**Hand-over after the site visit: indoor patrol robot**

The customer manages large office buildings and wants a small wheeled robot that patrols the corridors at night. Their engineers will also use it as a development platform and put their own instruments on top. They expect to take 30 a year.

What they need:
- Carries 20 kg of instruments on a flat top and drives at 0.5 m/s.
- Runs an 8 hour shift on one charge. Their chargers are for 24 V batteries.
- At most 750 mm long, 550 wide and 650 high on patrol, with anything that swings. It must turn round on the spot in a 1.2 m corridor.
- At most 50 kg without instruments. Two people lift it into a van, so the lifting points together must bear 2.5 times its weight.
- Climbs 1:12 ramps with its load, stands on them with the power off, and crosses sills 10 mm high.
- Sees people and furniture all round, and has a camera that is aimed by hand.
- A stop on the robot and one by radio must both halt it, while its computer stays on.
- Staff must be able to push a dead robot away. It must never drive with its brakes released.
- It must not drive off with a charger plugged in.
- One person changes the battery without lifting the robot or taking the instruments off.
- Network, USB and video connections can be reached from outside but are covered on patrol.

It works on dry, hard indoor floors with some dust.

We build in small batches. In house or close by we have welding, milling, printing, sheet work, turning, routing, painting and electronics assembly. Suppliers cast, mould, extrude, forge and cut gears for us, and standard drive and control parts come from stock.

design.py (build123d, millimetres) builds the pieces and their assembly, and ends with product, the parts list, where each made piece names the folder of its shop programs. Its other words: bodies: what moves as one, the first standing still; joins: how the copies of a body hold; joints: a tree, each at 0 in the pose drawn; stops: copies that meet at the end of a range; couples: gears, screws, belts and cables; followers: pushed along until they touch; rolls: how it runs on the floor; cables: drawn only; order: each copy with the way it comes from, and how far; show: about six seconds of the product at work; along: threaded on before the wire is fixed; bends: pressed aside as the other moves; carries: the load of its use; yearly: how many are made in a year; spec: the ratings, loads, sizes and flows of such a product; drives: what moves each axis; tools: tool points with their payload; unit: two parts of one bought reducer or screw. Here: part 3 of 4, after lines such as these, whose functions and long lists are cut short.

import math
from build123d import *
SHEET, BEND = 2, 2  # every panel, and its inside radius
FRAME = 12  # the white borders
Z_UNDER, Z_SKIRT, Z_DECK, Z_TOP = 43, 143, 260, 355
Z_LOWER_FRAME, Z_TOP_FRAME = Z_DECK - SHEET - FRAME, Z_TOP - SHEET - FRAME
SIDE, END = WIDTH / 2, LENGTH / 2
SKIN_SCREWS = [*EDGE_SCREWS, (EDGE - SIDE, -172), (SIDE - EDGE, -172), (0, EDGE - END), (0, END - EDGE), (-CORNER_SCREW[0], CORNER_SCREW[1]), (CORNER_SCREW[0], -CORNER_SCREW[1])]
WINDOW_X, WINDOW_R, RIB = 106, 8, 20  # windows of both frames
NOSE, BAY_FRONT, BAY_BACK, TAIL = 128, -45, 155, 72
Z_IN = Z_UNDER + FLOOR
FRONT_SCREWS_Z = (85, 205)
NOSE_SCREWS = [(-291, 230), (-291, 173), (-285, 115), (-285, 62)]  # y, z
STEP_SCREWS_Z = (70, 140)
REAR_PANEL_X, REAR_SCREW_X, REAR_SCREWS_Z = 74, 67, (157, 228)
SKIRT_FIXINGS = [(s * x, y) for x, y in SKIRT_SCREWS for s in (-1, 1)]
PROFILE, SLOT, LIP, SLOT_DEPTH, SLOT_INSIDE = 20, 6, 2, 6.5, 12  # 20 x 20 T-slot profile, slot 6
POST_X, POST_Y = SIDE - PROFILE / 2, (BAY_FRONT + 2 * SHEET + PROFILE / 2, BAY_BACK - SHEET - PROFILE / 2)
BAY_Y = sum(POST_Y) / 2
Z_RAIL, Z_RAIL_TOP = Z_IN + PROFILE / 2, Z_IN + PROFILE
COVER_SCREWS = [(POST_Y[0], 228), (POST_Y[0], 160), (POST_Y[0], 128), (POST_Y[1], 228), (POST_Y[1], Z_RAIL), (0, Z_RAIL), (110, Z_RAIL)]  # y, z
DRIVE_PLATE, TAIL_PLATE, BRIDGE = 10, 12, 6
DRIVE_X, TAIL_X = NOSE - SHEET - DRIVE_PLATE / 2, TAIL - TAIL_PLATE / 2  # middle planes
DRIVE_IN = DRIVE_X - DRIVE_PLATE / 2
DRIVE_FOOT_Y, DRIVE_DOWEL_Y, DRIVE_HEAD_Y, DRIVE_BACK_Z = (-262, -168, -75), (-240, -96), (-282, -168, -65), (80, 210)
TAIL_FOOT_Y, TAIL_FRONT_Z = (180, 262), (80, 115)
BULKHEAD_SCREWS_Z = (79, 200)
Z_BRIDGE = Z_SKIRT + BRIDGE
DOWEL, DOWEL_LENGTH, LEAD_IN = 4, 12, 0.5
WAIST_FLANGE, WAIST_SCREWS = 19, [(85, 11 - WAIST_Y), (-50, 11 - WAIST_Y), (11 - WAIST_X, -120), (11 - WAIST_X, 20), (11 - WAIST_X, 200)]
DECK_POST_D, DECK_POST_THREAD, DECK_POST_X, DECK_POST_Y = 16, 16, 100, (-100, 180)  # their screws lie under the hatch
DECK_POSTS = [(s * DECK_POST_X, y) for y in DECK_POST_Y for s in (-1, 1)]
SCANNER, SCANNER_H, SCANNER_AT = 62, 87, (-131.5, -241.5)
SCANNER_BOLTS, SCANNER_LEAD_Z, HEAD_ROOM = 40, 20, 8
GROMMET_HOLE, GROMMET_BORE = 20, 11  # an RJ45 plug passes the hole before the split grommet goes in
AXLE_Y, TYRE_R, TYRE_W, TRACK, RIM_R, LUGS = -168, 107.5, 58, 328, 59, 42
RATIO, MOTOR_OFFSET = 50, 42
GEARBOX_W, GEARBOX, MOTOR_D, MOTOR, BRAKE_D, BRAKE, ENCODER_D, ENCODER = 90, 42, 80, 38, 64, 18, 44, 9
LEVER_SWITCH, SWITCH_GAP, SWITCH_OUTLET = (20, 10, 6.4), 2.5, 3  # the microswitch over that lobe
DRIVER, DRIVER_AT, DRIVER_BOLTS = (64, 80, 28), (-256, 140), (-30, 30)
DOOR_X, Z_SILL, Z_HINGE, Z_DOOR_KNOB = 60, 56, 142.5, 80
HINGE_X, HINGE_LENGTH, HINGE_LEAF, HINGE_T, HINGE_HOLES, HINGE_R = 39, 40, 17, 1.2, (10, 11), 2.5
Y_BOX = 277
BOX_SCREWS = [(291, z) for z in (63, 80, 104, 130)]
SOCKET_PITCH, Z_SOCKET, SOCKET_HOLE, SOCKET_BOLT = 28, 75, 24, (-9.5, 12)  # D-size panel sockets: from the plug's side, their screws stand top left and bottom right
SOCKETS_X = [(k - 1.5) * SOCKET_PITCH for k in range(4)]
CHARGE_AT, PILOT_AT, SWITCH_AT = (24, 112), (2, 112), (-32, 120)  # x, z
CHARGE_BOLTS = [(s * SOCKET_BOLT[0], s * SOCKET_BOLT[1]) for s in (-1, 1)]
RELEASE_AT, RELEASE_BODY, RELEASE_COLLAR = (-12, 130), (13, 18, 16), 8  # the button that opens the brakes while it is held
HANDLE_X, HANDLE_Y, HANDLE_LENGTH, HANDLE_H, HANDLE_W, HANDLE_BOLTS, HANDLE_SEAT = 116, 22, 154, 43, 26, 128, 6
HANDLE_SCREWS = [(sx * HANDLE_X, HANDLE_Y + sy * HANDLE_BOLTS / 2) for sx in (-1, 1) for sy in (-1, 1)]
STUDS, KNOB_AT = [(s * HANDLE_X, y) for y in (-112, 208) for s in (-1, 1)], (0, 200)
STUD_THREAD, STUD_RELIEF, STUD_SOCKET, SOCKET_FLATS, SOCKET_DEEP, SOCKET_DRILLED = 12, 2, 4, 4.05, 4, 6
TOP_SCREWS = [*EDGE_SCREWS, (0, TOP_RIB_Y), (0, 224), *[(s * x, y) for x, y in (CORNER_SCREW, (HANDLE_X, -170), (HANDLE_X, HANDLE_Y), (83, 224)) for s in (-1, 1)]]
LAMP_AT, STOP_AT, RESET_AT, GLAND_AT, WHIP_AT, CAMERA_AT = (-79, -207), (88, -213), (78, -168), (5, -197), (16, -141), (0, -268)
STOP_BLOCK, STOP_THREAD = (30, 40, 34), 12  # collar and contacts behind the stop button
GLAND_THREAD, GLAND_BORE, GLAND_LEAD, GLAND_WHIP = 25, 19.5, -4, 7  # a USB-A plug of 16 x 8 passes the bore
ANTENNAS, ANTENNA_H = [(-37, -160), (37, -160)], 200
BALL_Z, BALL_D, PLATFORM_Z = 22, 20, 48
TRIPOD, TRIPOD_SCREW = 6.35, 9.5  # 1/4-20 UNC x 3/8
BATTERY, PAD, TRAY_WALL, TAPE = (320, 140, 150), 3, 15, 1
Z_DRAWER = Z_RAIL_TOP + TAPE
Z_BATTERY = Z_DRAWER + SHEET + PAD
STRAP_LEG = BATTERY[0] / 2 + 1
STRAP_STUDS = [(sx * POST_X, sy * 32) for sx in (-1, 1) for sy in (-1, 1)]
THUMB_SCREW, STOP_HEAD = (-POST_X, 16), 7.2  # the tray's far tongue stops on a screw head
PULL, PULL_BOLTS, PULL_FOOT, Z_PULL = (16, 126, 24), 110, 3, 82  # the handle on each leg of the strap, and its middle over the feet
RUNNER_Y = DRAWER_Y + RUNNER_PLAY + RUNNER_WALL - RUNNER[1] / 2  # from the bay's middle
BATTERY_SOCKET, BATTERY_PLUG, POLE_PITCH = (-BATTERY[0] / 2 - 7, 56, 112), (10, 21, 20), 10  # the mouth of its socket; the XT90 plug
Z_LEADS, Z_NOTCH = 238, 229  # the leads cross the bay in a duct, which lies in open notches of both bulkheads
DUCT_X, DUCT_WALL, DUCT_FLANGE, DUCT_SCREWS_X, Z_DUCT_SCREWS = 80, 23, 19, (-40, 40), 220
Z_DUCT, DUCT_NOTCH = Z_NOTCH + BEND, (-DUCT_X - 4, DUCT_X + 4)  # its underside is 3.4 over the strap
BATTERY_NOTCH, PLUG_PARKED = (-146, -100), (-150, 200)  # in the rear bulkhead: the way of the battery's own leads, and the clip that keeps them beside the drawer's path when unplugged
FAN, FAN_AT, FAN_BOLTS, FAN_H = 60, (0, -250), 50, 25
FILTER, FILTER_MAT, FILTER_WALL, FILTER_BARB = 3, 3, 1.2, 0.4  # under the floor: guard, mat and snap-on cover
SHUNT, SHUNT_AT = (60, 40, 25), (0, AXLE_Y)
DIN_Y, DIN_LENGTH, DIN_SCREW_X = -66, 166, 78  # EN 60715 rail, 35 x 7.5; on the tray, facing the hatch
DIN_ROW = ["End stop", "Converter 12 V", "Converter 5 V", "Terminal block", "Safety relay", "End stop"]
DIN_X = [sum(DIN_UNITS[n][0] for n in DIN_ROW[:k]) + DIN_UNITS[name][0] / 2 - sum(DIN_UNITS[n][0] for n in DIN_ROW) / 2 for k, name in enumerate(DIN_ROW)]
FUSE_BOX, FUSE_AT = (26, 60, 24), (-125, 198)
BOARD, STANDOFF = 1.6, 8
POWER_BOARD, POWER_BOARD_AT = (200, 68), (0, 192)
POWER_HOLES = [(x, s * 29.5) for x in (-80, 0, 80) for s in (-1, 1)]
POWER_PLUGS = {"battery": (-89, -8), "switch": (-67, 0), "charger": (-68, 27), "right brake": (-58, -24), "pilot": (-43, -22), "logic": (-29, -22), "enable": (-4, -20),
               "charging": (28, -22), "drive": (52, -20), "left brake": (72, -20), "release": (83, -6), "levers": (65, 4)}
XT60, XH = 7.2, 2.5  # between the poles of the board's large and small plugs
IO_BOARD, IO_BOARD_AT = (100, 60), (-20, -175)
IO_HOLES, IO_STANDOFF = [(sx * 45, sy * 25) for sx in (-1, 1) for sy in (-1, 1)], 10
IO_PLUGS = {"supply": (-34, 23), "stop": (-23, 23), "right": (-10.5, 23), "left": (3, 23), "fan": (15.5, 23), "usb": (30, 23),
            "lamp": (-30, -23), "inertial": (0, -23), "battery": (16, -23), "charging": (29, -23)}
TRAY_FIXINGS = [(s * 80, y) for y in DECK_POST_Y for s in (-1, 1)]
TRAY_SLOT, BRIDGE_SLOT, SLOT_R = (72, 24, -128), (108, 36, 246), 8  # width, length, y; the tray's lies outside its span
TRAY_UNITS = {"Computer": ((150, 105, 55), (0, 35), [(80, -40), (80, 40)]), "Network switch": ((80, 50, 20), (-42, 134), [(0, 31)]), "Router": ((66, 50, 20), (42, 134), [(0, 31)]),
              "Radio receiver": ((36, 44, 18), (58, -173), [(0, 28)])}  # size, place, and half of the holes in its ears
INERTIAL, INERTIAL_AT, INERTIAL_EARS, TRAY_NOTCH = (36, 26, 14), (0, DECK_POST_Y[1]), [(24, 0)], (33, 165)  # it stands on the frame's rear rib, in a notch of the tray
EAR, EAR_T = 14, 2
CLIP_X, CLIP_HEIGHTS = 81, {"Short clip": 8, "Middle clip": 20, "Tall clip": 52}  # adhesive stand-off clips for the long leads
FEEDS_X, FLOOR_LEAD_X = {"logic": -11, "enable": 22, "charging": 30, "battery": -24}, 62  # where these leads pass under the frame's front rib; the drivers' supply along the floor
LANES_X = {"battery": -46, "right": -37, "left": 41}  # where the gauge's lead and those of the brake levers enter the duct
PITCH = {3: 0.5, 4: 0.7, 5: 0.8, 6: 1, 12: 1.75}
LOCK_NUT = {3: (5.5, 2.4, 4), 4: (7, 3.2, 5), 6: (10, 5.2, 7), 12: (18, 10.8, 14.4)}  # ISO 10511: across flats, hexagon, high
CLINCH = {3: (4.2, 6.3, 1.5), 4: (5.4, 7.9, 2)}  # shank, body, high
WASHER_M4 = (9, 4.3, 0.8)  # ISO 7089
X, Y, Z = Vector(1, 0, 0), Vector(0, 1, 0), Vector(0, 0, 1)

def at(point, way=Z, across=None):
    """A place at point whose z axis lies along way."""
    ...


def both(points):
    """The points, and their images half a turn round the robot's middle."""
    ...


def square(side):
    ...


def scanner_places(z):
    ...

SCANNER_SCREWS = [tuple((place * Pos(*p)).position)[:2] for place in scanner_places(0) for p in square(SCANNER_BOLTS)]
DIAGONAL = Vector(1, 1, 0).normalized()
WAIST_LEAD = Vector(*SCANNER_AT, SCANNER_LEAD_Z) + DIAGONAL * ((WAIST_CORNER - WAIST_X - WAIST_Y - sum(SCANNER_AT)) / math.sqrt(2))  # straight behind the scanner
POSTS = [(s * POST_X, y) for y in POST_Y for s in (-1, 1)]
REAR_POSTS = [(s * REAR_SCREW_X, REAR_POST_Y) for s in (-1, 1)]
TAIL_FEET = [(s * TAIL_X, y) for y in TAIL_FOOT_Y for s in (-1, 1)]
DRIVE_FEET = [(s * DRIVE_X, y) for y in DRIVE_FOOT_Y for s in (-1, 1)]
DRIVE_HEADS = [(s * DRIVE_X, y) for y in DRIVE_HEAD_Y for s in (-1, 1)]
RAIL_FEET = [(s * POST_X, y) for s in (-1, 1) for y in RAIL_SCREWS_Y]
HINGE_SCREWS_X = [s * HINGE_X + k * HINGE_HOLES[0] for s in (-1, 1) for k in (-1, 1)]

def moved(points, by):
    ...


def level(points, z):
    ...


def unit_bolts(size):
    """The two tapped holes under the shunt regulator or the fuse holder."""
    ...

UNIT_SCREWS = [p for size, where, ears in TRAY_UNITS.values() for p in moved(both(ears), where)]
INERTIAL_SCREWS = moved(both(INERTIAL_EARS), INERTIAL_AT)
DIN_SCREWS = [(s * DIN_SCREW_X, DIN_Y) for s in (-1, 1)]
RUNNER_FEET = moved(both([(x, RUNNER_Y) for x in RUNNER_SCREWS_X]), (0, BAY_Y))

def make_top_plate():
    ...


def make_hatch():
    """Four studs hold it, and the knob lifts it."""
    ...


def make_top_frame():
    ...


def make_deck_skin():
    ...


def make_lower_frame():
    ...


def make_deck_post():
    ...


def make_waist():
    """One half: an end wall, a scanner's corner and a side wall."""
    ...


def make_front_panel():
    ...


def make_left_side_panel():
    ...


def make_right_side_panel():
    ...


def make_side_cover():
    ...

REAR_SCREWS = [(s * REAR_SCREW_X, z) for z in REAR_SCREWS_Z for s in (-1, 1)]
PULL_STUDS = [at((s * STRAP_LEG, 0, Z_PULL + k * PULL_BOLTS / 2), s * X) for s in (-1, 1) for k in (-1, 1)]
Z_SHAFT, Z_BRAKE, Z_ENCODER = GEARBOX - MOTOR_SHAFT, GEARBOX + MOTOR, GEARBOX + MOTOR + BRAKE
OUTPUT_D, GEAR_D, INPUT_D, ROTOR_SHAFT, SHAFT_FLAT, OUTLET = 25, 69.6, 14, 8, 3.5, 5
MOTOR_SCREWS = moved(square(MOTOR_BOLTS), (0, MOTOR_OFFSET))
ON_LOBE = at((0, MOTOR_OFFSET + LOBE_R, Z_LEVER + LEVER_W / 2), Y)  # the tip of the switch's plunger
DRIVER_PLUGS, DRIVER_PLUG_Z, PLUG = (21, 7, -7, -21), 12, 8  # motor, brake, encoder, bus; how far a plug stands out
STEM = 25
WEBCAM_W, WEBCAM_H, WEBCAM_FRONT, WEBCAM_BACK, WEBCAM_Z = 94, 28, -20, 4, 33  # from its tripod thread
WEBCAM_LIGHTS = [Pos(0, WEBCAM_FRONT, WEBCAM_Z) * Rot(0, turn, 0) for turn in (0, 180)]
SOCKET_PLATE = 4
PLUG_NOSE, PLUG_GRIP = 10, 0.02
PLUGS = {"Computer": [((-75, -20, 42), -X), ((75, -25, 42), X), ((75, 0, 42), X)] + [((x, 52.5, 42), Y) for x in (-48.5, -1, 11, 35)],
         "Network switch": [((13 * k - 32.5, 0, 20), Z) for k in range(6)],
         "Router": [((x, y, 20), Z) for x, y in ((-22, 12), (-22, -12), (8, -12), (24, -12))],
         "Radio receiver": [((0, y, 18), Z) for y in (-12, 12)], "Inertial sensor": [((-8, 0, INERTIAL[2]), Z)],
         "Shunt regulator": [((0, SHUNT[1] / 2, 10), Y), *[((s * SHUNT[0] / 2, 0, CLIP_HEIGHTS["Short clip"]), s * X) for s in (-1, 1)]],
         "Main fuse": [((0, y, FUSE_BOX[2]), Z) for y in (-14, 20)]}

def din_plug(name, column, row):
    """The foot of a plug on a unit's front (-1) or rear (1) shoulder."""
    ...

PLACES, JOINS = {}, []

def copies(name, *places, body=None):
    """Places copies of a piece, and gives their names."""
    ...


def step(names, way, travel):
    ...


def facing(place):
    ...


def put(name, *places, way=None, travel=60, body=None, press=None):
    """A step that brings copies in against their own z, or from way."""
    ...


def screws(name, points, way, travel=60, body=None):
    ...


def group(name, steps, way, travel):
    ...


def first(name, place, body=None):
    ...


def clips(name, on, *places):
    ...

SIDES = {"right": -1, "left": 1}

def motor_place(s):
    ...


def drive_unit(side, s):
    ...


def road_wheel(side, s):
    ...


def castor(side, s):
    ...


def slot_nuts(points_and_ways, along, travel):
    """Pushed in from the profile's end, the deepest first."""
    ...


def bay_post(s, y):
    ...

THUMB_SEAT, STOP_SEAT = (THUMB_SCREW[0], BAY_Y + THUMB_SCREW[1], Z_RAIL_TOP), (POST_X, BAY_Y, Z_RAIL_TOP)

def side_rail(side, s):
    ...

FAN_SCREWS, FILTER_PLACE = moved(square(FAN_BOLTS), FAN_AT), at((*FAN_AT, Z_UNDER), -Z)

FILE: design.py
ORDER = [
    first("Floor plate", Pos(0, 0, Z_UNDER)),
    clips("Short clip", "Floor plate-1", *[Pos(s * FLOOR_LEAD_X, (AXLE_Y + DRIVER_AT[0]) / 2, Z_IN) for s in (-1, 1)]),
    put("Fan", Pos(*FAN_AT, Z_IN)), put("Fan filter", FILTER_PLACE),
    screws("Countersunk screw M4x40", level(FAN_SCREWS, Z_UNDER - FILTER + 0.1), -Z),
    screws("Lock nut M4", level(FAN_SCREWS, Z_IN + FAN_H), Z),
    step(copies("Filter cover", FILTER_PLACE) + copies("Filter mat", FILTER_PLACE), -Z, 20),
    put("Shunt regulator", Pos(*SHUNT_AT, Z_IN)),
    screws("Button screw M3x10", level(moved(unit_bolts(SHUNT), SHUNT_AT), Z_UNDER), -Z),
    *[s for side in SIDES.items() for s in drive_unit(*side)],
    screws("Button screw M5x16", level(DRIVE_FEET, Z_UNDER), -Z),
    *[s for side in SIDES.items() for s in side_rail(*side)],
    screws("Button screw M4x10", level(RAIL_FEET, Z_UNDER), -Z),
    put("Slide tape", Pos(THUMB_SEAT[0], BAY_Y, Z_RAIL_TOP)), put("Washer M4", Pos(*STOP_SEAT)), put("Cap screw M4x6", Pos(*STOP_SEAT) * Pos(0, 0, WASHER_M4[2])),
    *[s for y in POST_Y for side in (-1, 1) for s in bay_post(side, y)],
    screws("Button screw M5x16", level(POSTS, Z_UNDER), -Z),
]
JOINS += [["Filter cover-1", "Fan filter-1", "snap"], ["Slide tape-1", "Side rail-1", "glue"]]  # the tape is self-adhesive

# Front bulkhead
FRONT_WALL = at((0, BAY_FRONT + 2 * SHEET, 0), -Y)
duct_screws = lambda y: [(x, y, Z_DUCT_SCREWS) for x in DUCT_SCREWS_X]
ORDER += group("front bulkhead", [first("Front bulkhead", FRONT_WALL),
                                  put("Clinch nut M4", *[at(p, Y) for p in duct_screws(BAY_FRONT + 2 * SHEET)], travel=20, press="Front bulkhead-1")], Z, 220)
ORDER += [screws("Button screw M4x10", [(s * DRIVE_X, BAY_FRONT + 2 * SHEET, z) for z in DRIVE_BACK_Z for s in (-1, 1)], Y, 220)]

# Tail: rear bulkhead, tail plates and connector box
REAR_WALL, BOX = at((0, BAY_BACK, 0), -Y), at((0, Y_BOX, 0), Y, -X)
BOX_FACE = BOX * Pos(0, 0, SHEET)
on_box = lambda p, z=0: BOX_FACE * Pos(-p[0], p[1], z)
SOCKETS = list(zip(("Network socket", "USB socket", "USB socket", "Video socket"), SOCKETS_X))
ORDER += group("tail", [
    first("Rear bulkhead", REAR_WALL),
    put("Clinch nut M4", *[at(p, -Y) for p in duct_screws(BAY_BACK - SHEET)], travel=20, press="Rear bulkhead-1"),
    put("Rear edging", REAR_WALL, way=Z, travel=20),
    clips("Short clip", "Rear bulkhead-1", REAR_WALL * Pos(*PLUG_PARKED, SHEET)),
    put("Tail plate", *[at((s * TAIL_X - TAIL_PLATE / 2, 0, 0), X) for s in (-1, 1)], way=Y),
    screws("Button screw M4x10", [(s * TAIL_X, BAY_BACK - SHEET, z) for z in TAIL_FRONT_Z for s in (-1, 1)], -Y),
    *group("connector box", [
        first("Connector box", BOX),
        *[put("Clinch nut M3", *[at((s * (DOOR_X - SHEET), y, z), -s * X) for y, z in BOX_SCREWS], travel=20, press="Connector box-1") for s in (-1, 1)],
        *[put(name, on_box((x, Z_SOCKET))) for name, x in SOCKETS],
        put("Socket plate", *[on_box((x, Z_SOCKET), -SHEET - SOCKET_PLATE) for x in SOCKETS_X], way=-Y),
        put("Button screw M3x8", *[on_box((x, Z_SOCKET), SHEET) * Pos(*p) for x in SOCKETS_X for p in both([SOCKET_BOLT])]),
        put("Main switch", on_box(SWITCH_AT), way=-Y), put("Panel nut M12", on_box(SWITCH_AT)),
        put("Release switch", on_box(RELEASE_AT), way=-Y), put("Panel nut M12", on_box(RELEASE_AT)),
        put("Pilot lamp", on_box(PILOT_AT)), put("Panel nut M8", on_box(PILOT_AT, -SHEET) * Rot(180, 0, 0)),
        step(copies("Charging socket", on_box(CHARGE_AT)) + copies("Charging insert", on_box(CHARGE_AT)), Y, 60),
        put("Button screw M3x10", *[on_box(CHARGE_AT, SHEET) * Pos(*p) for p in CHARGE_BOLTS]),
        put("Lock nut M3", *[on_box(CHARGE_AT, -SHEET) * Pos(*p) * Rot(180, 0, 0) for p in CHARGE_BOLTS]),
    ], Y, 80),
    *[screws("Button screw M3x16", [(s * TAIL, y, z) for y, z in BOX_SCREWS], s * X, 150) for s in (-1, 1)],
], Z, 220)
ORDER += [screws("Button screw M5x16", level(TAIL_FEET, Z_UNDER), -Z),
          screws("Button screw M4x8", [(s * POST_X, BAY_BACK, z) for z in BULKHEAD_SCREWS_Z for s in (-1, 1)], Y, 160),
          put("Battery runner", *[Pos(0, BAY_Y, Z_IN) * Rot(0, 0, turn) * Pos(0, RUNNER_Y) for turn in (0, 180)], travel=220),
          screws("Button screw M4x16", level(RUNNER_FEET, Z_UNDER), -Z)]
JOINS += [["Rear edging-1", "Rear bulkhead-1", "clamp"]]  # the channel grips the sheet

# Castor bridge and power board
POWER_PLACE = Pos(*POWER_BOARD_AT, Z_BRIDGE + STANDOFF)
ORDER += group("castor bridge", [
    first("Castor bridge", Pos(0, 0, Z_SKIRT)), put("Bridge edging", Pos(0, 0, Z_SKIRT), travel=20),
    put("Main fuse", Pos(*FUSE_AT, Z_BRIDGE)),
    screws("Button screw M3x12", level(moved(unit_bolts(FUSE_BOX), FUSE_AT), Z_SKIRT), -Z),
    put("Rear post", *[Pos(*p, Z_BRIDGE) for p in REAR_POSTS]),
    screws("Countersunk screw M5x16", level(REAR_POSTS, Z_SKIRT + 0.1), -Z),
    *slot_nuts([((s * REAR_SCREW_X, END - SHEET, z), Y) for z in REAR_SCREWS_Z for s in (-1, 1)], Z, 110),
    *[s for side in SIDES.items() for s in castor(*side)],
], Y, 160)
ORDER += [screws("Button screw M5x16", level(TAIL_FEET, Z_BRIDGE), Z, 120),
          screws("Hex spacer", level(moved(POWER_HOLES, POWER_BOARD_AT), Z_BRIDGE), Z, 120),
          put("Power board", POWER_PLACE, travel=120),
          put("Button screw M3x6", *[POWER_PLACE * Pos(*p, BOARD) for p in POWER_HOLES], travel=120)]

# The duct over the battery; the leads are laid into it from above
ORDER += [put("Lead duct", Pos(0, BAY_Y, Z_DUCT)),
          screws("Button screw M4x8", duct_screws(BAY_FRONT), -Y), screws("Button screw M4x8", duct_screws(BAY_BACK + SHEET), Y)]

# Side panels and wheels
for side, s in SIDES.items():
    ORDER += [put(f"{side.title()} side panel", Pos(0, 0, Z_UNDER), way=s * X, travel=90),
              screws("Button screw M4x10", [(s * NOSE, y, z) for y, z in NOSE_SCREWS], s * X, 80),
              screws("Button screw M4x10", [(s * POST_X, BAY_FRONT, z) for z in STEP_SCREWS_Z], -Y, 40), *road_wheel(side, s)]

# Lower deck, scanners, waist and electronics
ORDER += group("lower frame", [
    first("Lower frame", Pos(0, 0, Z_LOWER_FRAME)),
    clips("Short clip", "Lower frame-1", *[at((FEEDS_X[name], DECK_POST_Y[0], Z_LOWER_FRAME), -Z) for name in ("logic", "enable")],
          *[at((LANES_X[name], DECK_POST_Y[1], Z_LOWER_FRAME), -Z) for name in ("battery", "left")]),
    put("Deck post", *[Pos(*p, Z_DECK - SHEET) for p in DECK_POSTS]),
    screws("Countersunk screw M6x25", level(DECK_POSTS, Z_LOWER_FRAME + 0.1), -Z),
], Z, 130)
ORDER += [screws("Countersunk screw M5x25", level(POSTS + REAR_POSTS + DRIVE_HEADS, Z_DECK - SHEET - 0.1), Z, 120)]
ORDER += group("deck skin", [
    first("Deck skin", Pos(0, 0, Z_DECK - SHEET)), put("Scanner", *scanner_places(Z_DECK)),
    screws("Button screw M3x8", level(SCANNER_SCREWS, Z_DECK - SHEET), -Z),
], Z, 110)
ORDER += [screws("Button screw M4x10", level(SKIN_SCREWS, Z_DECK), Z, 110)]
for turn in (0, 180):
    half = Pos(0, 0, Z_DECK) * Rot(0, 0, turn)
    ORDER += group(f"waist {turn}", [first("Waist", half), put("Grommet", half * at(WAIST_LEAD, DIAGONAL, Z), travel=20)], Z, 110)
ORDER += [screws("Button screw M4x12", level(both(WAIST_SCREWS), Z_DECK + SHEET), Z, 110)]
IO_PLACE, DIN = Pos(*IO_BOARD_AT, Z_DECK - SHEET + IO_STANDOFF), Pos(0, DIN_Y, Z_DECK)
under_tray = lambda points: [at(p, -Z) for p in level(points, Z_DECK - SHEET)]
ORDER += group("electronics", [
    first("Electronics tray", Pos(0, 0, Z_DECK - SHEET)),
    put("Clinch standoff", *[Pos(*p, Z_DECK - SHEET) for p in moved(IO_HOLES, IO_BOARD_AT)], way=-Z, press="Electronics tray-1"),
    put("Clinch nut M3", *under_tray(UNIT_SCREWS), press="Electronics tray-1"), put("Clinch nut M4", *under_tray(DIN_SCREWS), press="Electronics tray-1"),
    put("Tray edging", Pos(0, 0, Z_DECK - SHEET), travel=20),
    *group("rail", [first("DIN rail", DIN), *[put(name, DIN * Pos(x, 0), way=X, travel=200) for name, x in zip(DIN_ROW, DIN_X)]], Z, 80),
    screws("Button screw M4x6", level(DIN_SCREWS, Z_DECK + 1), Z, 80),
    clips("Middle clip", "Electronics tray-1", *[Pos(CLIP_X, y, Z_DECK) for y in (24, 110)]), clips("Tall clip", "Electronics tray-1", *[Pos(-CLIP_X, y, Z_DECK) for y in (-30, 50)]),
    put("IO board", IO_PLACE), put("Button screw M3x6", *[IO_PLACE * Pos(*p, BOARD) for p in IO_HOLES]),
    *[put(name, Pos(*where, Z_DECK), travel=80) for name, (size, where, ears) in TRAY_UNITS.items()],
    screws("Button screw M3x6", level(UNIT_SCREWS, Z_DECK + EAR_T), Z, 80),
], Z, 110)
JOINS += [[f"End stop-{k}", "DIN rail-1", "clamp"] for k in (1, 2)]
ORDER += [screws("Button screw M4x10", level(TRAY_FIXINGS, Z_DECK), Z, 110),
          put("Inertial sensor", Pos(*INERTIAL_AT, Z_DECK - SHEET), travel=110), screws("Button screw M3x8", level(INERTIAL_SCREWS, Z_DECK - SHEET + EAR_T), Z, 110)]

# Top deck: it goes on, and comes off, as one, by four screws under the hatch
on_top = lambda p, z=0: Pos(*p, Z_TOP + z)
under_top = lambda *points: [at((*p, Z_TOP - SHEET), -Z) for p in points]

BALL_HEAD, HANDLES = on_top(CAMERA_AT) * Rot(0, 0, 18), [on_top((s * HANDLE_X, HANDLE_Y)) for s in (-1, 1)]
WEBCAM = on_top(CAMERA_AT, PLATFORM_Z)
ORDER += group("top deck", [
    first("Top frame", Pos(0, 0, Z_TOP_FRAME)),
    *group("top plate", [
        first("Top plate", Pos(0, 0, Z_TOP - SHEET)),
        step(copies("Lamp base", on_top(LAMP_AT)) + copies("Lamp lens", on_top(LAMP_AT)), Z, 60),
        step(copies("Stop button", on_top(STOP_AT)) + copies("Stop mushroom", on_top(STOP_AT)), Z, 100),
        put("Panel nut M22", *under_top(LAMP_AT, STOP_AT)), put("Stop contacts", on_top(STOP_AT), way=-Z, travel=20),
        put("Cable gland", on_top(GLAND_AT), travel=100), put("Panel nut M25", *under_top(GLAND_AT)),
        step(copies("Gland insert", on_top(GLAND_AT)) + copies("Whip plug", on_top(GLAND_AT) * Pos(GLAND_WHIP, 0)), Z, 100),
        put("Reset button", on_top(RESET_AT), travel=100), put("Panel nut M16", *under_top(RESET_AT)),
        put("Antenna", *map(on_top, ANTENNAS), travel=100), put("Antenna nut", *under_top(*ANTENNAS)),
        put("Whip antenna", on_top(WHIP_AT), travel=210),
        step(copies("Ball head", BALL_HEAD) + [n for name in ("Ball stem", "Ball platform") for n in copies(name, on_top(CAMERA_AT), body="camera")], Z, 210),
        put("Tripod screw", *under_top(CAMERA_AT)),
        step(copies("Webcam", WEBCAM, body="camera") + copies("Webcam light", *[WEBCAM * place for place in WEBCAM_LIGHTS], body="camera"), Z, 170),
    ], Z, 80),
    screws("Button screw M4x10", level(TOP_SCREWS, Z_TOP), Z, 220), put("Handle", *HANDLES, travel=220),
    screws("Cap screw M6x20", level(HANDLE_SCREWS, Z_TOP + HANDLE_SEAT), Z, 220),
    put("Handle cap", *HANDLES, way=Y, travel=40), put("Handle cap", *[h * Rot(0, 0, 180) for h in HANDLES], way=-Y, travel=40),
], Z, 80)
JOINS += [["Whip antenna-1", "Top plate-1", "glue"]]  # its adhesive pad
ORDER += [screws("Countersunk screw M6x25", level(DECK_POSTS, Z_TOP - SHEET - 0.1), Z, 220),
          *group("hatch", [first("Hatch", Pos(0, 0, Z_TOP - SHEET)), put("Locating knob", on_top(KNOB_AT)), put("Lock nut M6", *under_top(KNOB_AT))], Z, 220),
          put("Payload stud", *map(on_top, STUDS), travel=220)]

# Battery: strapped to its tray on the bench, and slid in from the right
DRAWER = Pos(0, BAY_Y, Z_DRAWER)
STRAP, BATTERY_PLACE = DRAWER * Pos(0, 0, SHEET), Pos(0, BAY_Y, Z_BATTERY)
BATTERY_MOUTH = (BATTERY_PLACE * Pos(*BATTERY_SOCKET)).position
ORDER += group("battery", [
    first("Battery tray", DRAWER), put("Clinch stud", *[DRAWER * Pos(*p) for p in STRAP_STUDS], way=-Z, travel=20, press="Battery tray-1"),
    put("Battery pad", STRAP), put("Battery", BATTERY_PLACE),
    *group("strap", [
        first("Battery strap", STRAP),
        *[put("Clinch stud", STRAP * place, way=-facing(place), travel=20, press="Battery strap-1") for place in PULL_STUDS],
        *[put("Battery pull", STRAP * at((s * (STRAP_LEG + SHEET), 0, Z_PULL), s * X), travel=40) for s in (-1, 1)],
        *[put("Lock nut M4", STRAP * place * Pos(0, 0, SHEET + PULL_FOOT), travel=40) for place in PULL_STUDS],
        put("Strap pad", BATTERY_PLACE * Pos(0, 0, BATTERY[2]), way=-Z, travel=170),
    ], Z, 220),
    put("Lock nut M4", *[STRAP * Pos(*p, SHEET) for p in STRAP_STUDS], travel=170),
], -X, 2 * SIDE + 10)
then_outward = lambda names, up: {"put": names, "path": [[0, 0, up], [-40, 0, 0]]}
ORDER += [then_outward(copies("Thumb screw", STRAP * Pos(*THUMB_SCREW, SHEET)), 15), then_outward(copies("Battery plug", Pos(BATTERY_MOUTH)), 15)]
JOINS += [["Battery plug-1", "Battery-1", "press"]]
JOINS += [["Battery pad-1", "Battery tray-1", "glue"], ["Strap pad-1", "Battery strap-1", "glue"]]  # self-adhesive

# Outer panels and the door
REAR, Y_DOOR = at((0, END, 0), Y, -X), END + SHEET
HINGES = [REAR * Pos(s * HINGE_X, Z_HINGE, SHEET + HINGE_R) for s in (-1, 1)]
ORDER += [*[put(f"{side.title()} skirt", Pos(0, 0, Z_SKIRT), way=Vector(s, 1).normalized()) for side, s in SIDES.items()],
          screws("Button screw M4x8", level(SKIRT_FIXINGS, Z_SKIRT - SHEET), -Z, 15),
          put("Front panel", at((0, SHEET - END, 0), -Y)),
          screws("Button screw M4x10", [(s * DRIVE_X, -END, z) for z in FRONT_SCREWS_Z for s in (-1, 1)], -Y)]
for s in SIDES.values():
    ORDER += [put("Side cover", at((s * (SIDE + SHEET / 2) - SHEET / 2, 0, 0), X), way=s * X),
              screws("Button screw M4x8", [(s * (SIDE + SHEET), y, z) for y, z in COVER_SCREWS], s * X)]


def hinge_screws(z, body=None):
    return [screws("Button screw M3x8", [(x, Y_DOOR + HINGE_T, z) for x in HINGE_SCREWS_X], Y, body=body),
            screws("Lock nut M3", [(x, END, z) for x in HINGE_SCREWS_X], -Y, body=body)]


ORDER += [put("Door frame", REAR * Pos(0, 0, -SHEET))]
ORDER += group("rear panel", [
    first("Rear panel", REAR),
    step(copies("Fixed leaf", *HINGES) + copies("Door leaf", *HINGES, body="door"), Y, 30),
    *hinge_screws(Z_HINGE + HINGE_HOLES[1]),
    put("Door", REAR, way=-Y, body="door"),
    *hinge_screws(Z_HINGE - HINGE_HOLES[1], "door"),
    put("Door knob", REAR * Pos(0, Z_DOOR_KNOB, SHEET), body="door"),
    screws("Button screw M3x6", [(0, END, Z_DOOR_KNOB)], -Y, body="door"),
], Y, 60)
ORDER += [screws("Button screw M4x10", [(x, Y_DOOR, z) for x, z in REAR_SCREWS], Y)]



def lead(d, colour, *corners, start="body"):
    """A cable from plug to plug by way of corners, each rounded to three and a half diameters."""
    points, r = [Vector(*p) for p in corners], 3.5 * d
    ways = [(b - a).normalized() for a, b in zip(points, points[1:])]
    through = [(points[0], ways[0])]
    for p, u, v in zip(points[1:], ways, ways[1:]):
        back = r * math.tan(math.radians(u.get_angle(v)) / 2)
        through += [(p - u * back, u), (p + (v - u).normalized() * (math.hypot(back, r) - r), (u + v).normalized()), (p + v * back, v)]
    through.append((points[-1], ways[-1]))
    return {"d": d, "finish": f"{colour} rubber", "through": [[start if k == 0 else "body", [round(c, 2) for c in p], [round(c, 3) for c in w]] for k, (p, w) in enumerate(through)]}


def height(point, z):
    x, y, _ = point
    return (x, y, z)


def bow(d, colour, a, b, z, *between):
    """A cable that leaves a and reaches b upright, and runs level at z."""
    return lead(d, colour, a, height(a, z), *level(between, z), height(b, z), b)


def plug(name, k=0):
    point, way = PLUGS[name][k]
    return tuple((PLACES[name][0] * Pos(Vector(*point) + way * PLUG)).position)


def power_plug(name, aside=0):
    return tuple((POWER_PLACE * Pos(*POWER_PLUGS[name], BOARD) * Pos(aside, 0)).position)


def io_plug(name):
    return tuple((IO_PLACE * Pos(*IO_PLUGS[name], BOARD)).position)


def terminal(name, column, row):
    return tuple((PLACES[name][0] * Pos(*din_plug(name, column, row)) * Pos(0, 0, PLUG)).position)


def scanner_lead(k, aside, out):
    return tuple((PLACES["Scanner"][k] * Pos(aside, SCANNER / 2 + 1 + out, SCANNER_LEAD_Z)).position)


def to_rear_socket(k, *corners):
    """Down behind the tray and through the bridge."""
    x, y, z = corners[-1]
    return lead(4, "blue" if k == 0 else "black", *corners, (x, 207, z), (x, 207, 236), (SOCKETS_X[k], 235, 212), (SOCKETS_X[k], 235, Z_SOCKET), (SOCKETS_X[k], Y_BOX - 26, Z_SOCKET))


def lever_lead(side, s):
    """From the switch on a brake's lever, under the drivers' bus, through the duct and behind the power board's other leads."""
    start = (motor_place(s) * ON_LOBE * Pos(0, 0, SWITCH_GAP + LEVER_SWITCH[1] + SWITCH_OUTLET)).position
    end, x, under = Vector(power_plug("levers")) - Y * (s * XH), LANES_X[side], Z_LEADS - 9
    return lead(3, "yellow", start, height(start, under), (x, -85, under), *level([(x, -55), (x, end.Y), (end.X, end.Y)], Z_LEADS), end)


def drive_leads(side, s):
    x, top, under = s * (DRIVE_IN - DRIVER_PLUG_Z), DRIVER_AT[1] + DRIVER[1] / 2 + PLUG, DRIVER_AT[1] - DRIVER[1] / 2 - PLUG
    motor, brake, encoder, bus = [Vector(x, DRIVER_AT[0] + y, top) for y in DRIVER_PLUGS]
    outlets = [(s * (DRIVE_IN - w), AXLE_Y, TYRE_R + MOTOR_OFFSET + d / 2 + OUTLET) for w, d in ((GEARBOX + MOTOR / 2, MOTOR_D), (Z_BRAKE + BRAKE / 2, BRAKE_D), (Z_ENCODER + ENCODER / 2, ENCODER_D))]
    port, supply = io_plug(side), plug("Shunt regulator", 1 + (s > 0))
    return [bow(5, "orange", outlets[0], motor, 214), bow(3, "black", outlets[1], brake - X * (3 * s), 222), bow(4, "grey", outlets[2], encoder, 229),
            bow(3, "brown", power_plug(f"{side} brake"), brake + X * (3 * s), Z_LEADS, (POWER_PLUGS[f"{side} brake"][0], BAY_FRONT - RIB)),
            lever_lead(side, s),
            lead(3, "purple", port, height(port, 290), (port[0], Y_SLOT - 2, 290), (port[0], Y_SLOT - 2, Z_LEADS), height(bus, Z_LEADS), bus),
            lead(5, "red", supply, *level([(s * FLOOR_LEAD_X, AXLE_Y), (s * FLOOR_LEAD_X, DRIVER_AT[0]), (x, DRIVER_AT[0])], supply[2]), (x, DRIVER_AT[0], under))]


def battery_lead(d, colour, aside, over, *corners):
    """Up from the plug, and through the rear bulkhead's small notch by way of the level points in over."""
    start = tuple(BATTERY_MOUTH + (0, aside, -PLUG_NOSE))
    return lead(d, colour, start, *level([start[:2], (over[0][0], start[1]), *over], Z_LEADS), *corners)


def switch_lead(s):
    x, y, z, over, pole = SWITCH_AT[0] + 3 * s, 232, SWITCH_AT[1] + 8 * s, 188, power_plug("switch", s * XT60 / 2)
    return lead(3.6, "red", (x, Y_PANEL - 24, z), (x, y, z), (x, y, over), height(pole, over), pole)


def feed(name, d, colour, y, z, end):
    """From the power board through the duct, under the frame's front rib and up through the tray's slot at y."""
    start, x = power_plug(name), FEEDS_X[name]
    return lead(d, colour, start, *level([start[:2], (x, BAY_FRONT), (x, y)], Z_LEADS), (x, y, z), height(end, z), end)


def antenna_lead(k, s):
    """Round the deck post and along the waist's wall."""
    end = plug("Router", 2 + k)
    return bow(2.5, "black", (*ANTENNAS[k], Z_TOP - 14), end, 332, (s * 120, ANTENNAS[k][1] + 12), (s * 120, 98), (end[0], 98))


TWELVE, FIVE, BLOCK, SAFETY = DIN_ROW[1:5]
FRONT_ROW, REAR_ROW = -1, 1
Y_PANEL, Y_SLOT, Z_PC = Y_BOX + SHEET, TRAY_SLOT[2], plug("Computer")[2]
Z_CAMERA, Z_SCANNER = Z_TOP + PLATFORM_Z + WEBCAM_Z, Z_DECK + SCANNER_LEAD_Z
GLAND_X, MINUS = GLAND_AT[0] + GLAND_LEAD, power_plug("battery", XT60 / 2)
GAUGE_X, MINUS_X, GAUGE_Y = FUSE_AT[0] + 7, FUSE_AT[0] + 14, 196  # side by side in the notch; the gauge's lead turns back behind the others

# Supply rails
#   24 V battery, 30 A: battery > its plug > main fuse > power board > main switch > power board.
#   Charger, 29.2 V 5 A: charging socket > blocking diodes > F3, 10 A > battery. The socket is dead without it; with it, K3 cuts the safety relay's supply and tells the IO board.
#   24 V drive, 15 A (F1): K1 and K2 in series > soft start > shunt regulator > both motor drivers (6.5 A peak each).
#   24 V control, 2 A (F4): release switch at rest > both lever switches > the charging socket's contact, which its plug opens > K3 > safety relay, radio receiver and the coils of K1 and K2 (0.3 A);
#     and second poles of K1 and K2 > both brakes (0.3 A each) > their drivers' outputs. Nothing but the charger's inlet lies ahead of the main switch.
#     Only while a finger holds it, the release switch changes over from the safety relay to both brakes, and opens them.
#     For a long push, or with a flat battery, the brakes' levers do that; while either is thrown its switch is open, and the robot can't be reset or driven.
#   24 V logic, 5 A (F2): terminal block > both converters; the pilot lamp hangs on the power board.
#   12 V, 5 A: converter > computer (2.5 A), both scanners (0.7 A each) and the IO board, which switches lamp and fan and makes 5 V for the inertial sensor.
#   5 V, 3 A: converter > network switch and router. The webcam is fed by the computer's USB.
# Each motor, its brake and its encoder have a lead of their own to that side's driver; a brake's feed joins its lead in the driver's plug.
# Both drivers and the battery's management board (charge, current, cell voltages, temperature) have an RS-485 lead to the IO board, which terminates and biases the bus
#   and has a USB lead to the computer. The battery's RS-485 lead ends in the signal pins of its plug, so that one plug frees it. Every lead that crosses the battery's bay lies in the duct.
# Stop button (two contacts), radio receiver and reset button go to the safety relay. Each of its two outputs feeds one of K1 and K2, either of which cuts drives and brakes.
#   Their mirror contacts lie in series with the reset button, so that it can't be reset with a contact welded.
# Scanners, computer, router and the rear network socket meet at the network switch. The leads of the top deck have the slack to lift it 100; all but the lamp's and the whip's are unplugged through the hatch.
# The battery's three leads are 6 mm2 and the switch's two 2.5 mm2. Each other lead is a pair or a cable of several cores, drawn as one
CABLES = [
    battery_lead(5.5, "red", POLE_PITCH / 2, [plug("Main fuse")[:2]], plug("Main fuse")),
    bow(5.5, "red", plug("Main fuse", 1), power_plug("battery", -XT60 / 2), 203),
    battery_lead(5.5, "black", -POLE_PITCH / 2, [(MINUS_X, BAY_BACK + 4), MINUS[:2]], MINUS),
    switch_lead(-1), switch_lead(1),
    lead(5, "red", (CHARGE_AT[0], Y_PANEL - 22, CHARGE_AT[1]), (CHARGE_AT[0], 234, CHARGE_AT[1]), (CHARGE_AT[0], 255, 205), (power_plug("charger")[0], 255, 205), height(power_plug("charger"), 205), power_plug("charger")),
    lead(3, "grey", (PILOT_AT[0], Y_PANEL - 20, PILOT_AT[1]), (PILOT_AT[0], 246, PILOT_AT[1]), (PILOT_AT[0], 246, 204), (PILOT_AT[0], 205, 204), height(power_plug("pilot"), 204), power_plug("pilot")),
    lead(5, "grey", (RELEASE_AT[0], Y_BOX - RELEASE_BODY[2], RELEASE_AT[1]), (RELEASE_AT[0], 242, RELEASE_AT[1]), *level([(RELEASE_AT[0], 242), (power_plug("release")[0], 242), power_plug("release")[:2]], 215), power_plug("release")),
    lead(7, "red", power_plug("drive"), height(power_plug("drive"), Z_LEADS), (power_plug("drive")[0], -80, Z_LEADS), (0, -95, plug("Shunt regulator")[2]), plug("Shunt regulator")),
    feed("logic", 5, "red", Y_SLOT + 6, 331, terminal(BLOCK, 2, FRONT_ROW)),
    feed("enable", 5, "yellow", Y_SLOT - 3, 331, terminal(SAFETY, 1, FRONT_ROW)),
    feed("charging", 3, "grey", Y_SLOT + 5, 290, io_plug("charging")),
    battery_lead(3, "purple", 0, [(GAUGE_X, GAUGE_Y), (LANES_X["battery"], GAUGE_Y), (LANES_X["battery"], -70), (FEEDS_X["battery"], DECK_POST_Y[0]), (FEEDS_X["battery"], Y_SLOT + 6)],
                 (FEEDS_X["battery"], Y_SLOT + 6, 297), height(io_plug("battery"), 297), io_plug("battery")),
    *[cable for side in SIDES.items() for cable in drive_leads(*side)],
    bow(4, "red", terminal(BLOCK, 0, REAR_ROW), terminal(TWELVE, 6, REAR_ROW), 329),
    bow(3, "red", terminal(BLOCK, 0, FRONT_ROW), terminal(FIVE, 0, FRONT_ROW), 324),
    lead(4, "red", terminal(TWELVE, 0, REAR_ROW), *level([terminal(TWELVE, 0, REAR_ROW)[:2], (-100, -32)], 328), (-100, plug("Computer")[1], Z_PC), plug("Computer")),
    bow(3, "red", terminal(TWELVE, 1, FRONT_ROW), io_plug("supply"), 324),
    lead(4, "black", scanner_lead(0, 3, 0), scanner_lead(0, 3, 26), (-66, -160, 328), height(terminal(TWELVE, 0, FRONT_ROW), 328), terminal(TWELVE, 0, FRONT_ROW)),
    lead(4, "black", scanner_lead(1, -3, 0), scanner_lead(1, -3, 38), (CLIP_X, 150, Z_SCANNER), (CLIP_X, -24, Z_SCANNER), (CLIP_X, -24, 334), height(terminal(TWELVE, 4, REAR_ROW), 334), terminal(TWELVE, 4, REAR_ROW)),
    bow(3, "red", terminal(FIVE, 0, REAR_ROW), plug("Network switch", 0), 324, (-19, 70)),
    bow(3, "red", terminal(FIVE, 1, REAR_ROW), plug("Router", 1), 324),
    lead(4, "yellow", (*STOP_AT, Z_TOP - STOP_THREAD - STOP_BLOCK[2]), *level([STOP_AT, (118, STOP_AT[1]), (118, -165)], 293), (82, -130, 328), height(terminal(SAFETY, 4, FRONT_ROW), 328), terminal(SAFETY, 4, FRONT_ROW)),
    lead(3, "yellow", (*RESET_AT, Z_TOP - 26), *level([RESET_AT, (98, -185), (122, -178), (110, -152)], 316), (66, -135, 325), height(terminal(SAFETY, 3, FRONT_ROW), 325), terminal(SAFETY, 3, FRONT_ROW)),
    bow(3, "yellow", plug("Radio receiver", 1), terminal(SAFETY, 2, FRONT_ROW), 324),
    bow(3, "yellow", io_plug("stop"), terminal(SAFETY, 0, FRONT_ROW), 324),
    lead(3, "black", io_plug("fan"), height(io_plug("fan"), 290), *[(io_plug("fan")[0], Y_SLOT - 2, z) for z in (290, 208)], (0, -204, 208), (0, -204, 63), (0, FAN_AT[1] + FAN / 2, 63)),
    lead(4, "black", io_plug("usb"), *level([io_plug("usb")[:2], (113, -135), (113, plug("Computer", 1)[1])], Z_PC), plug("Computer", 1)),
    bow(3, "grey", (*LAMP_AT, Z_TOP - 18), io_plug("lamp"), 318, (-30, -224), (-30, -168), (-56, -168)),
    bow(3, "grey", plug("Inertial sensor"), io_plug("inertial"), 339, (-20, 100)),
    lead(3.5, "black", (GLAND_X, CAMERA_AT[1] + WEBCAM_BACK, Z_CAMERA), (GLAND_X, -228, Z_CAMERA), (GLAND_X, GLAND_AT[1], 398), *level([(GLAND_X, GLAND_AT[1]), (GLAND_X, -170), (120, -135)], 309), (120, plug("Computer", 2)[1], Z_PC), plug("Computer", 2), start="camera"),
    *[antenna_lead(k, s) for k, s in enumerate(SIDES.values())],
    lead(2, "black", (GLAND_AT[0] + 13.4, GLAND_AT[1] + 6.4, Z_TOP + 16.5), (GLAND_AT[0] + 19, GLAND_AT[1] + 12, Z_TOP + 16.5), (WHIP_AT[0] + 2, -168, Z_TOP + 2), (WHIP_AT[0], WHIP_AT[1] - 13.5, Z_TOP + 2)),
    bow(2.5, "black", (GLAND_AT[0] + GLAND_WHIP, GLAND_AT[1], Z_TOP - 15), plug("Radio receiver", 0), 324, (-20, -208), (-20, -230), (58, -230)),
    lead(4, "blue", scanner_lead(0, -3, 0), scanner_lead(0, -3, 24), *level([(-CLIP_X, -160), (-CLIP_X, 90), plug("Network switch", 1)[:2]], Z_DECK + CLIP_HEIGHTS["Tall clip"]), plug("Network switch", 1)),
    lead(4, "blue", scanner_lead(1, 3, 0), scanner_lead(1, 3, 26), (40, 196, 316), (plug("Network switch", 4)[0], 196, 316), height(plug("Network switch", 4), 316), plug("Network switch", 4)),
    lead(4, "blue", plug("Computer", 3), height(plug("Network switch", 2), Z_PC + 0.5), plug("Network switch", 2)),
    bow(4, "blue", plug("Network switch", 5), plug("Router", 0), 309),
    to_rear_socket(0, plug("Network switch", 3), height(plug("Network switch", 3), 304)),
    *[to_rear_socket(k, plug("Computer", k + 3)) for k in (1, 2, 3)],
]


# The pieces

def thread(d, z0, z1, male=False, x=0, y=0, pitch=None):
    return {"male": male, "d": d, "pitch": pitch or PITCH[d], "from": [x, y, z0], "to": [x, y, z1]}


def made(name, material, finish, **more):
    return {name: {"folder": name.lower().replace(" ", "_"), "material": material, "finish": finish, **more}}


def bought(name, what, finish, material, grams, **more):
    return {name: {"bought": what, "finish": finish, "material": material, "grams": grams, **more}}


def cased(name, what, finish, grams, tapped_size=None):
    more = {"threads": [thread(3, 0, 8, False, *p) for p in unit_bolts(tapped_size)]} if tapped_size else {}
    return bought(name, what, finish, "aluminium", grams, **more)


def panel_nut(d, flats, high, pitch):
    return bought(f"Panel nut M{d}", f"panel nut M{d}x{pitch}", "zinc steel", "steel", round((0.866 * flats**2 - math.pi * d**2 / 4) * high * 0.00785, 1), threads=[thread(d, 0, high, pitch=pitch)])


SHEET_ALLOY, PLATE_ALLOY, PROFILE_ALLOY = "aluminium 5052-H32", "aluminium 6061-T6", "aluminium 6063-T6"
BLUE, WHITE, BLACK, BRIGHT = "#0a30b4 paint", "#f2f4f7 paint", "#141417 paint", "aluminium"
BLACK_PLASTIC = "#17181b plastic"
REDUCER, SERVO = "parallel-shaft gearbox 50:1 with hollow output", "brushless motor 24 V 60 W with 0.4 N m power-off brake, latching hand release with its microswitch, and 1000-line encoder"
WHEEL, CASTOR = "pneumatic wheel 2.50-4 with tube and pressed steel rim", "cushion swivel castor 100 x 30 with M12 stem, 60 kg"
LAMP, STOP, HANDLE = "signal lamp with LEDs, 12 V 2 W, 56 across", "emergency stop switch 22 mm, 2 NC, 24 V 3 A", "bridge handle 154 with screw caps"
GLAND, BALL_JOINT, HINGE, CHARGING = "deck gland M25 with slit insert and SMA feed-through", "mini ball head with clamp knob, 1/4-20", "stainless torque hinge 40 x 34, 0.1 N m", "flanged charging socket 20 mm, 2 poles, 15 A, with a break contact that its plug opens"
FILTER_KIT, CAMERA = "fan filter 60: guard, mat and snap-on cover", "USB webcam 1080p with clip, 5 V 2 W"
PANEL_NUTS = {8: (10, 2.5, 0.75), 12: (14, 2.5, 0.75), 16: (19, 3, 1), 22: (25, 4, 1), 25: (30, 4, 1.5)}  # across flats, high, pitch
STANDARDS = {"Button": "ISO7380", "Cap": "ISO4762", "Countersunk": "ISO10642"}
STUD_THREADS = [thread(6, -STUD_RELIEF, -STUD_THREAD, True)]

PIECES = {
    **made("Top plate", SHEET_ALLOY, BLUE), **made("Top frame", PLATE_ALLOY, WHITE, threads=[thread(6, FRAME, 0, False, *p) for p in STUDS]),
    **made("Deck skin", SHEET_ALLOY, BLACK), **made("Lower frame", PLATE_ALLOY, WHITE), **made("Deck post", PLATE_ALLOY, BRIGHT), **made("Waist", SHEET_ALLOY, BLACK),
    **made("Front panel", SHEET_ALLOY, BLUE), **made("Left side panel", SHEET_ALLOY, BLUE), **made("Right side panel", SHEET_ALLOY, BLUE), **made("Side cover", SHEET_ALLOY, BLUE),
    **made("Left skirt", SHEET_ALLOY, WHITE), **made("Right skirt", SHEET_ALLOY, WHITE), **made("Rear panel", SHEET_ALLOY, WHITE),
    **made("Door", "acrylic", "clear"), **made("Door knob", PLATE_ALLOY, BRIGHT), **made("Connector box", SHEET_ALLOY, BRIGHT),
    **made("Floor plate", PLATE_ALLOY, BLACK), **made("Drive plate", PLATE_ALLOY, BRIGHT), **made("Tail plate", PLATE_ALLOY, BLACK),
    **made("Castor bridge", PLATE_ALLOY, BLACK), **made("Front bulkhead", SHEET_ALLOY, BRIGHT), **made("Rear bulkhead", SHEET_ALLOY, BLACK),
    **made("Bay post", PROFILE_ALLOY, BRIGHT), **made("Rear post", PROFILE_ALLOY, BRIGHT), **made("Side rail", PROFILE_ALLOY, BRIGHT),
    **made("Battery tray", SHEET_ALLOY, BRIGHT), **made("Battery strap", SHEET_ALLOY, BRIGHT), **made("Battery pad", "rubber EPDM", "black rubber"), **made("Strap pad", "rubber EPDM", "black rubber"),
    **made("Electronics tray", SHEET_ALLOY, BRIGHT), **made("Power board", "FR4", "#1c6b38 plastic"), **made("IO board", "FR4", "#1c6b38 plastic"),
    **made("Axle", "steel C45", "blackened steel"), **made("Bearing housing", PLATE_ALLOY, BRIGHT), **made("Hub", "aluminium 7075-T6", BRIGHT),
    **made("Inner spacer", "stainless steel 303", "stainless steel"), **made("Outer spacer", PLATE_ALLOY, BRIGHT), **made("Hub spacer", "stainless steel 303", "stainless steel"),
    **made("End washer", "stainless steel 303", "stainless steel"),
    **made("Payload stud", "stainless steel 303", "stainless steel", threads=STUD_THREADS), **made("Locating knob", PLATE_ALLOY, BLACK, threads=STUD_THREADS),
    **made("Hatch", SHEET_ALLOY, BLUE), **made("Battery runner", "acetal (POM)", "#eeeeea plastic"), **made("Lead duct", SHEET_ALLOY, BRIGHT), **made("Door frame", SHEET_ALLOY, WHITE),
    **bought("Tyre", WHEEL, "#7e8894 rubber", "rubber", 560), **bought("Inner tube", WHEEL, "black rubber", "rubber", 110),
    **bought("Rim", WHEEL, "#ecebe6 paint", "steel", 480),
    **bought("Gearbox", REDUCER, "#aeb3b8 paint", "aluminium", 800, threads=[thread(5, GEARBOX, GEARBOX - 12, False, *p) for p in MOTOR_SCREWS]),
    **bought("Gearbox output", REDUCER, "steel", "steel", 400), **bought("Gearbox input", REDUCER, "steel", "steel", 35),
    **bought("Motor case", SERVO, BLACK, "aluminium", 180), **bought("Motor stator", SERVO, "copper", "steel", 380), **bought("Motor rotor", SERVO, "steel", "steel", 240),
    **bought("Motor brake", SERVO, "zinc steel", "steel", 280), **bought("Brake lever", SERVO, "#c0281e paint", "steel", 50), **bought("Motor encoder", SERVO, BLACK_PLASTIC, "ABS", 30),
    **bought("Lever switch", SERVO, BLACK_PLASTIC, "PBT", 3), **bought("Switch plunger", SERVO, "#eeeeea plastic", "acetal", 0.1),
    **bought("Motor driver", "brushless motor driver 24 V 10 A with brake output and RS-485", "#30343a paint", "aluminium", 150),
    **bought("Castor stem", CASTOR, "zinc steel", "steel", 170, threads=[thread(12, Z_SKIRT, Z_SKIRT + STEM, True)]), **bought("Castor yoke", CASTOR, "zinc steel", "steel", 210),
    **bought("Castor arm", CASTOR, "zinc steel", "steel", 150), **bought("Castor cushion", CASTOR, "black rubber", "rubber", 5),
    **bought("Castor wheel", CASTOR, "#5c6470 plastic", "PP", 120), **bought("Castor tyre", CASTOR, "#4d5666 rubber", "rubber", 80),
    **bought("Scanner", "2D laser scanner 270 degrees, Ethernet, 12 V 8 W", BLACK_PLASTIC, "PC", 300, threads=[thread(3, 0, 8, False, *p) for p in square(SCANNER_BOLTS)]),
    **bought("Handle", HANDLE, BLACK_PLASTIC, "PA6-GF30", 60), **bought("Handle cap", HANDLE, "#1493e6 plastic", "PA6", 4),
    **bought("Lamp base", LAMP, BLACK_PLASTIC, "PC", 50, threads=[thread(22, 0, -18, True, pitch=1)]), **bought("Lamp lens", LAMP, "#eef0f8 plastic", "PC", 20),
    **bought("Stop button", STOP, BLACK_PLASTIC, "PA6", 20, threads=[thread(22, -SHEET, -STOP_THREAD, True, pitch=1)]), **bought("Stop mushroom", STOP, "#b5121b plastic", "PC", 10),
    **bought("Stop contacts", STOP, "#55585c plastic", "PA6", 35),
    **bought("Reset button", "lit push button 16 mm, 24 V", "#5fd9a0 plastic", "PC", 10, threads=[thread(16, 0, -12, True, pitch=1)]),
    **bought("Antenna", "rod antenna 2.4 and 5 GHz on an SMA bulkhead", BLACK_PLASTIC, "TPE", 25, threads=[thread(TRIPOD, 0, -10, True, pitch=0.706)]),
    **bought("Antenna nut", "SMA nut 1/4-36", "brass", "brass", 0.4, threads=[thread(TRIPOD, 0, 2, pitch=0.706)]),
    **bought("Whip antenna", "whip antenna 920 MHz with adhesive base", BLACK_PLASTIC, "ABS", 20),
    **bought("Cable gland", GLAND, BLACK_PLASTIC, "PA6", 10, threads=[thread(GLAND_THREAD, 0, -12, True, pitch=1.5)]), **bought("Gland insert", GLAND, "black rubber", "rubber", 8),
    **bought("Whip plug", GLAND, "brass", "brass", 6),
    **bought("Ball head", BALL_JOINT, BLACK, "aluminium", 45, threads=[thread(TRIPOD, 0, 8, pitch=1.27)]),
    **bought("Ball stem", BALL_JOINT, "chrome", "aluminium", 14, threads=[thread(TRIPOD, BALL_Z + 19, PLATFORM_Z + 4.5, True, pitch=1.27)]),
    **bought("Ball platform", BALL_JOINT, BLACK, "aluminium", 5, threads=[thread(TRIPOD, BALL_Z + 19, PLATFORM_Z, pitch=1.27)]),
    **bought("Tripod screw", "socket screw 1/4-20 x 3/8", "stainless steel", "stainless steel", 5, threads=[thread(TRIPOD, 0, -TRIPOD_SCREW, True, pitch=1.27)]),
    **bought("Webcam", CAMERA, BLACK_PLASTIC, "ABS", 162, threads=[thread(TRIPOD, 0, 5.5, pitch=1.27)]), **bought("Webcam light", CAMERA, "#1f7bff plastic", "PC", 0.1),
    **bought("Fixed leaf", HINGE, "stainless steel", "stainless steel", 9), **bought("Door leaf", HINGE, "stainless steel", "stainless steel", 7),
    **bought("Network socket", "D-size RJ45 panel socket", BLACK_PLASTIC, "PA6", 20), **bought("USB socket", "D-size USB panel socket", BLACK_PLASTIC, "PA6", 20),
    **bought("Socket plate", "fixing plate for a D-size socket, two M3 threads", "zinc steel", "zinc", 9, threads=[thread(3, 0, SOCKET_PLATE, False, *p) for p in both([SOCKET_BOLT])]),
    **bought("Video socket", "D-size HDMI panel socket", BLACK_PLASTIC, "PA6", 20),
    **bought("Charging socket", CHARGING, "chrome", "zinc", 35), **bought("Charging insert", CHARGING, "#2b4fd0 plastic", "PBT", 5),
    **bought("Pilot lamp", "pilot lamp 8 mm, 24 V 0.3 W", "#d8323c plastic", "PC", 4, threads=[thread(8, 0, -10, True, pitch=0.75)]),
    **bought("Main switch", "toggle switch 30 A 32 V", "zinc steel", "PA6", 35, threads=[thread(12, -SHEET, 7, True, pitch=0.75)]),
    **bought("Release switch", "momentary push button 12 mm, sunk in its collar, three changeover poles, 3 A 30 V", "zinc steel", "PA6", 15, threads=[thread(12, -SHEET, RELEASE_COLLAR, True, pitch=0.75)]),
    **bought("Battery", "LiFePO4 battery 24 V 50 Ah 1200 Wh with BMS, protection, thermistor and RS-485 charge gauge", "#2d3138 plastic", "ABS", 11500),
    **bought("Battery pull", "bridge handle 126 with two feet", BLACK_PLASTIC, "PA6-GF30", 20), **bought("Slide tape", "self-adhesive nylon wear strip 18 x 1", "#eeeeea plastic", "PA6", 3),
    **bought("Thumb screw", "knurled thumb screw DIN 464 M4x10", "stainless steel", "stainless steel", 8, threads=[thread(4, 0, -10, True)]),
    **bought("Battery plug", "XT90 plug with two signal pins, keyed, 45 A", "#e8c21a plastic", "PA6", 10),
    **cased("Computer", "fanless computer 12 V 30 W", "#3b3f46 paint", 1000), **cased("Network switch", "Ethernet switch, 5 ports, 5 V 3 W", "#3a5a86 paint", 150),
    **cased("Router", "wireless router 5 V 5 W", "#d9dbdd paint", 120), **cased("Radio receiver", "radio stop receiver 24 V 1 W", "#8a8f96 paint", 40),
    **cased("Inertial sensor", "inertial sensor, 6 axes, 5 V 0.2 W", "#c8661c paint", 20),
    **cased("Shunt regulator", "shunt regulator 30 V 50 W with two outlets, 20 A", BLACK, 90, SHUNT), **cased("Main fuse", "MIDI fuse 30 A 58 V in its holder", BLACK_PLASTIC, 50, FUSE_BOX),
    **bought("Fan", "fan 60 x 25, 12 V 2 W", BLACK_PLASTIC, "PBT", 60), **bought("Fan filter", FILTER_KIT, BLACK_PLASTIC, "PP", 5),
    **bought("Filter mat", FILTER_KIT, "#55585c plastic", "foam", 1), **bought("Filter cover", FILTER_KIT, BLACK_PLASTIC, "PP", 4, flexible=True),

    **bought("DIN rail", f"top-hat rail 35 x 7.5, {DIN_LENGTH} long", "zinc steel", "steel", 55), **bought("End stop", "end clamp for top-hat rail", "#8d9094 plastic", "PA6", 10),
    **bought("Converter 12 V", "DC-DC converter 24 V to 12 V 60 W, plug-in terminals", "#c4c7ca plastic", "PC", 215), **bought("Converter 5 V", "DC-DC converter 24 V to 5 V 15 W, plug-in terminals", "#c4c7ca plastic", "PC", 70),
    **bought("Terminal block", "two-pole distribution terminal block 32 A, plug-in", "#8d9094 plastic", "PA6", 45), **bought("Safety relay", "two-channel safety relay 24 V 2 W with feedback loop, plug-in terminals", "#e8c21a plastic", "PC", 160),
    **{key: value for where in ("Tray", "Rear") for key, value in bought(f"{where} edging", "clip-on rubber edge channel for 2 mm sheet", "black rubber", "rubber", 3).items()},
    **bought("Bridge edging", "rubber edge channel for 6 mm plate", "black rubber", "rubber", 5),
    **{key: value for name, high in CLIP_HEIGHTS.items() for key, value in bought(name, f"adhesive stand-off cable clip, {high} high", "#e9e6dc plastic", "PA6", round(0.5 + high / 40, 1)).items()},
    **bought("Grommet", f"split rubber grommet for a {GROMMET_HOLE} hole", "black rubber", "rubber", 2),
    **bought("Slot nut", "slot nut M4 with spring ball, slot 6", "zinc steel", "steel", 2, threads=[thread(4, 0.8 - LIP, -LIP - 3.6)]),
    **bought("Hex spacer", "hexagon spacer M3 x 8, male and female", "brass", "brass", 2, threads=[thread(3, 0, -5, True), thread(3, STANDOFF, STANDOFF - 6)]),
    **bought("Key", "parallel key DIN 6885 A 5 x 5 x 20", "steel", "steel", 4), **bought("Circlip", "circlip DIN 472 32 x 1.2", "blackened steel", "spring steel", 2, flexible=True),
    **{key: value for d, sizes in PANEL_NUTS.items() for key, value in panel_nut(d, *sizes).items()},
    # The bearings are 6002-2RS; their standard name leaves out the seals
    "Bearing outer ring": {"bought": "BEARING 6002"}, "Bearing inner ring": {"bought": "BEARING 6002"},
    "Dowel": {"bought": f"ISO2338 {DOWEL}x{DOWEL_LENGTH}"}, "Clinch standoff": {"bought": "STANDOFF M3x10"}, "Clinch stud": {"bought": "STUD M4x12"},
    "Washer M4": {"bought": "ISO7089 M4"}, "Washer M12": {"bought": "ISO7089 M12"},
    # Nuts have a nylon insert. Screws have a locking patch (DIN 267-28), which their standard names leave out
    **{f"Lock nut M{d}": {"bought": f"ISO10511 M{d}"} for d in LOCK_NUT}, **{f"Clinch nut M{d}": {"bought": f"CLINCH M{d}"} for d in CLINCH},
    **{name: {"bought": f"{STANDARDS[name.split()[0]]} {name.split()[-1]}", "finish": "stainless steel"} for name in PLACES if " screw M" in name},
}


def placed(name, piece):
    return [place * piece for place in PLACES[name]]


if __name__ == "__main__":
    assembly = Compound(children=[
        *placed("Top plate", make_top_plate()),  # Top plate
        *placed("Hatch", make_hatch()),  # Hatch
        *placed("Top frame", make_top_frame()),  # Top frame
        *placed("Deck skin", make_deck_skin()),  # Deck skin
        *placed("Lower frame", make_lower_frame()),  # Lower frame
        *placed("Deck post", make_deck_post()),  # Deck post
        *placed("Waist", make_waist()),  # Waist
        *placed("Front panel", make_front_panel()),  # Front panel
        *placed("Left side panel", make_left_side_panel()),  # Left side panel
        *placed("Right side panel", make_right_side_panel()),  # Right side panel
        *placed("Side cover", make_side_cover()),  # Side cover
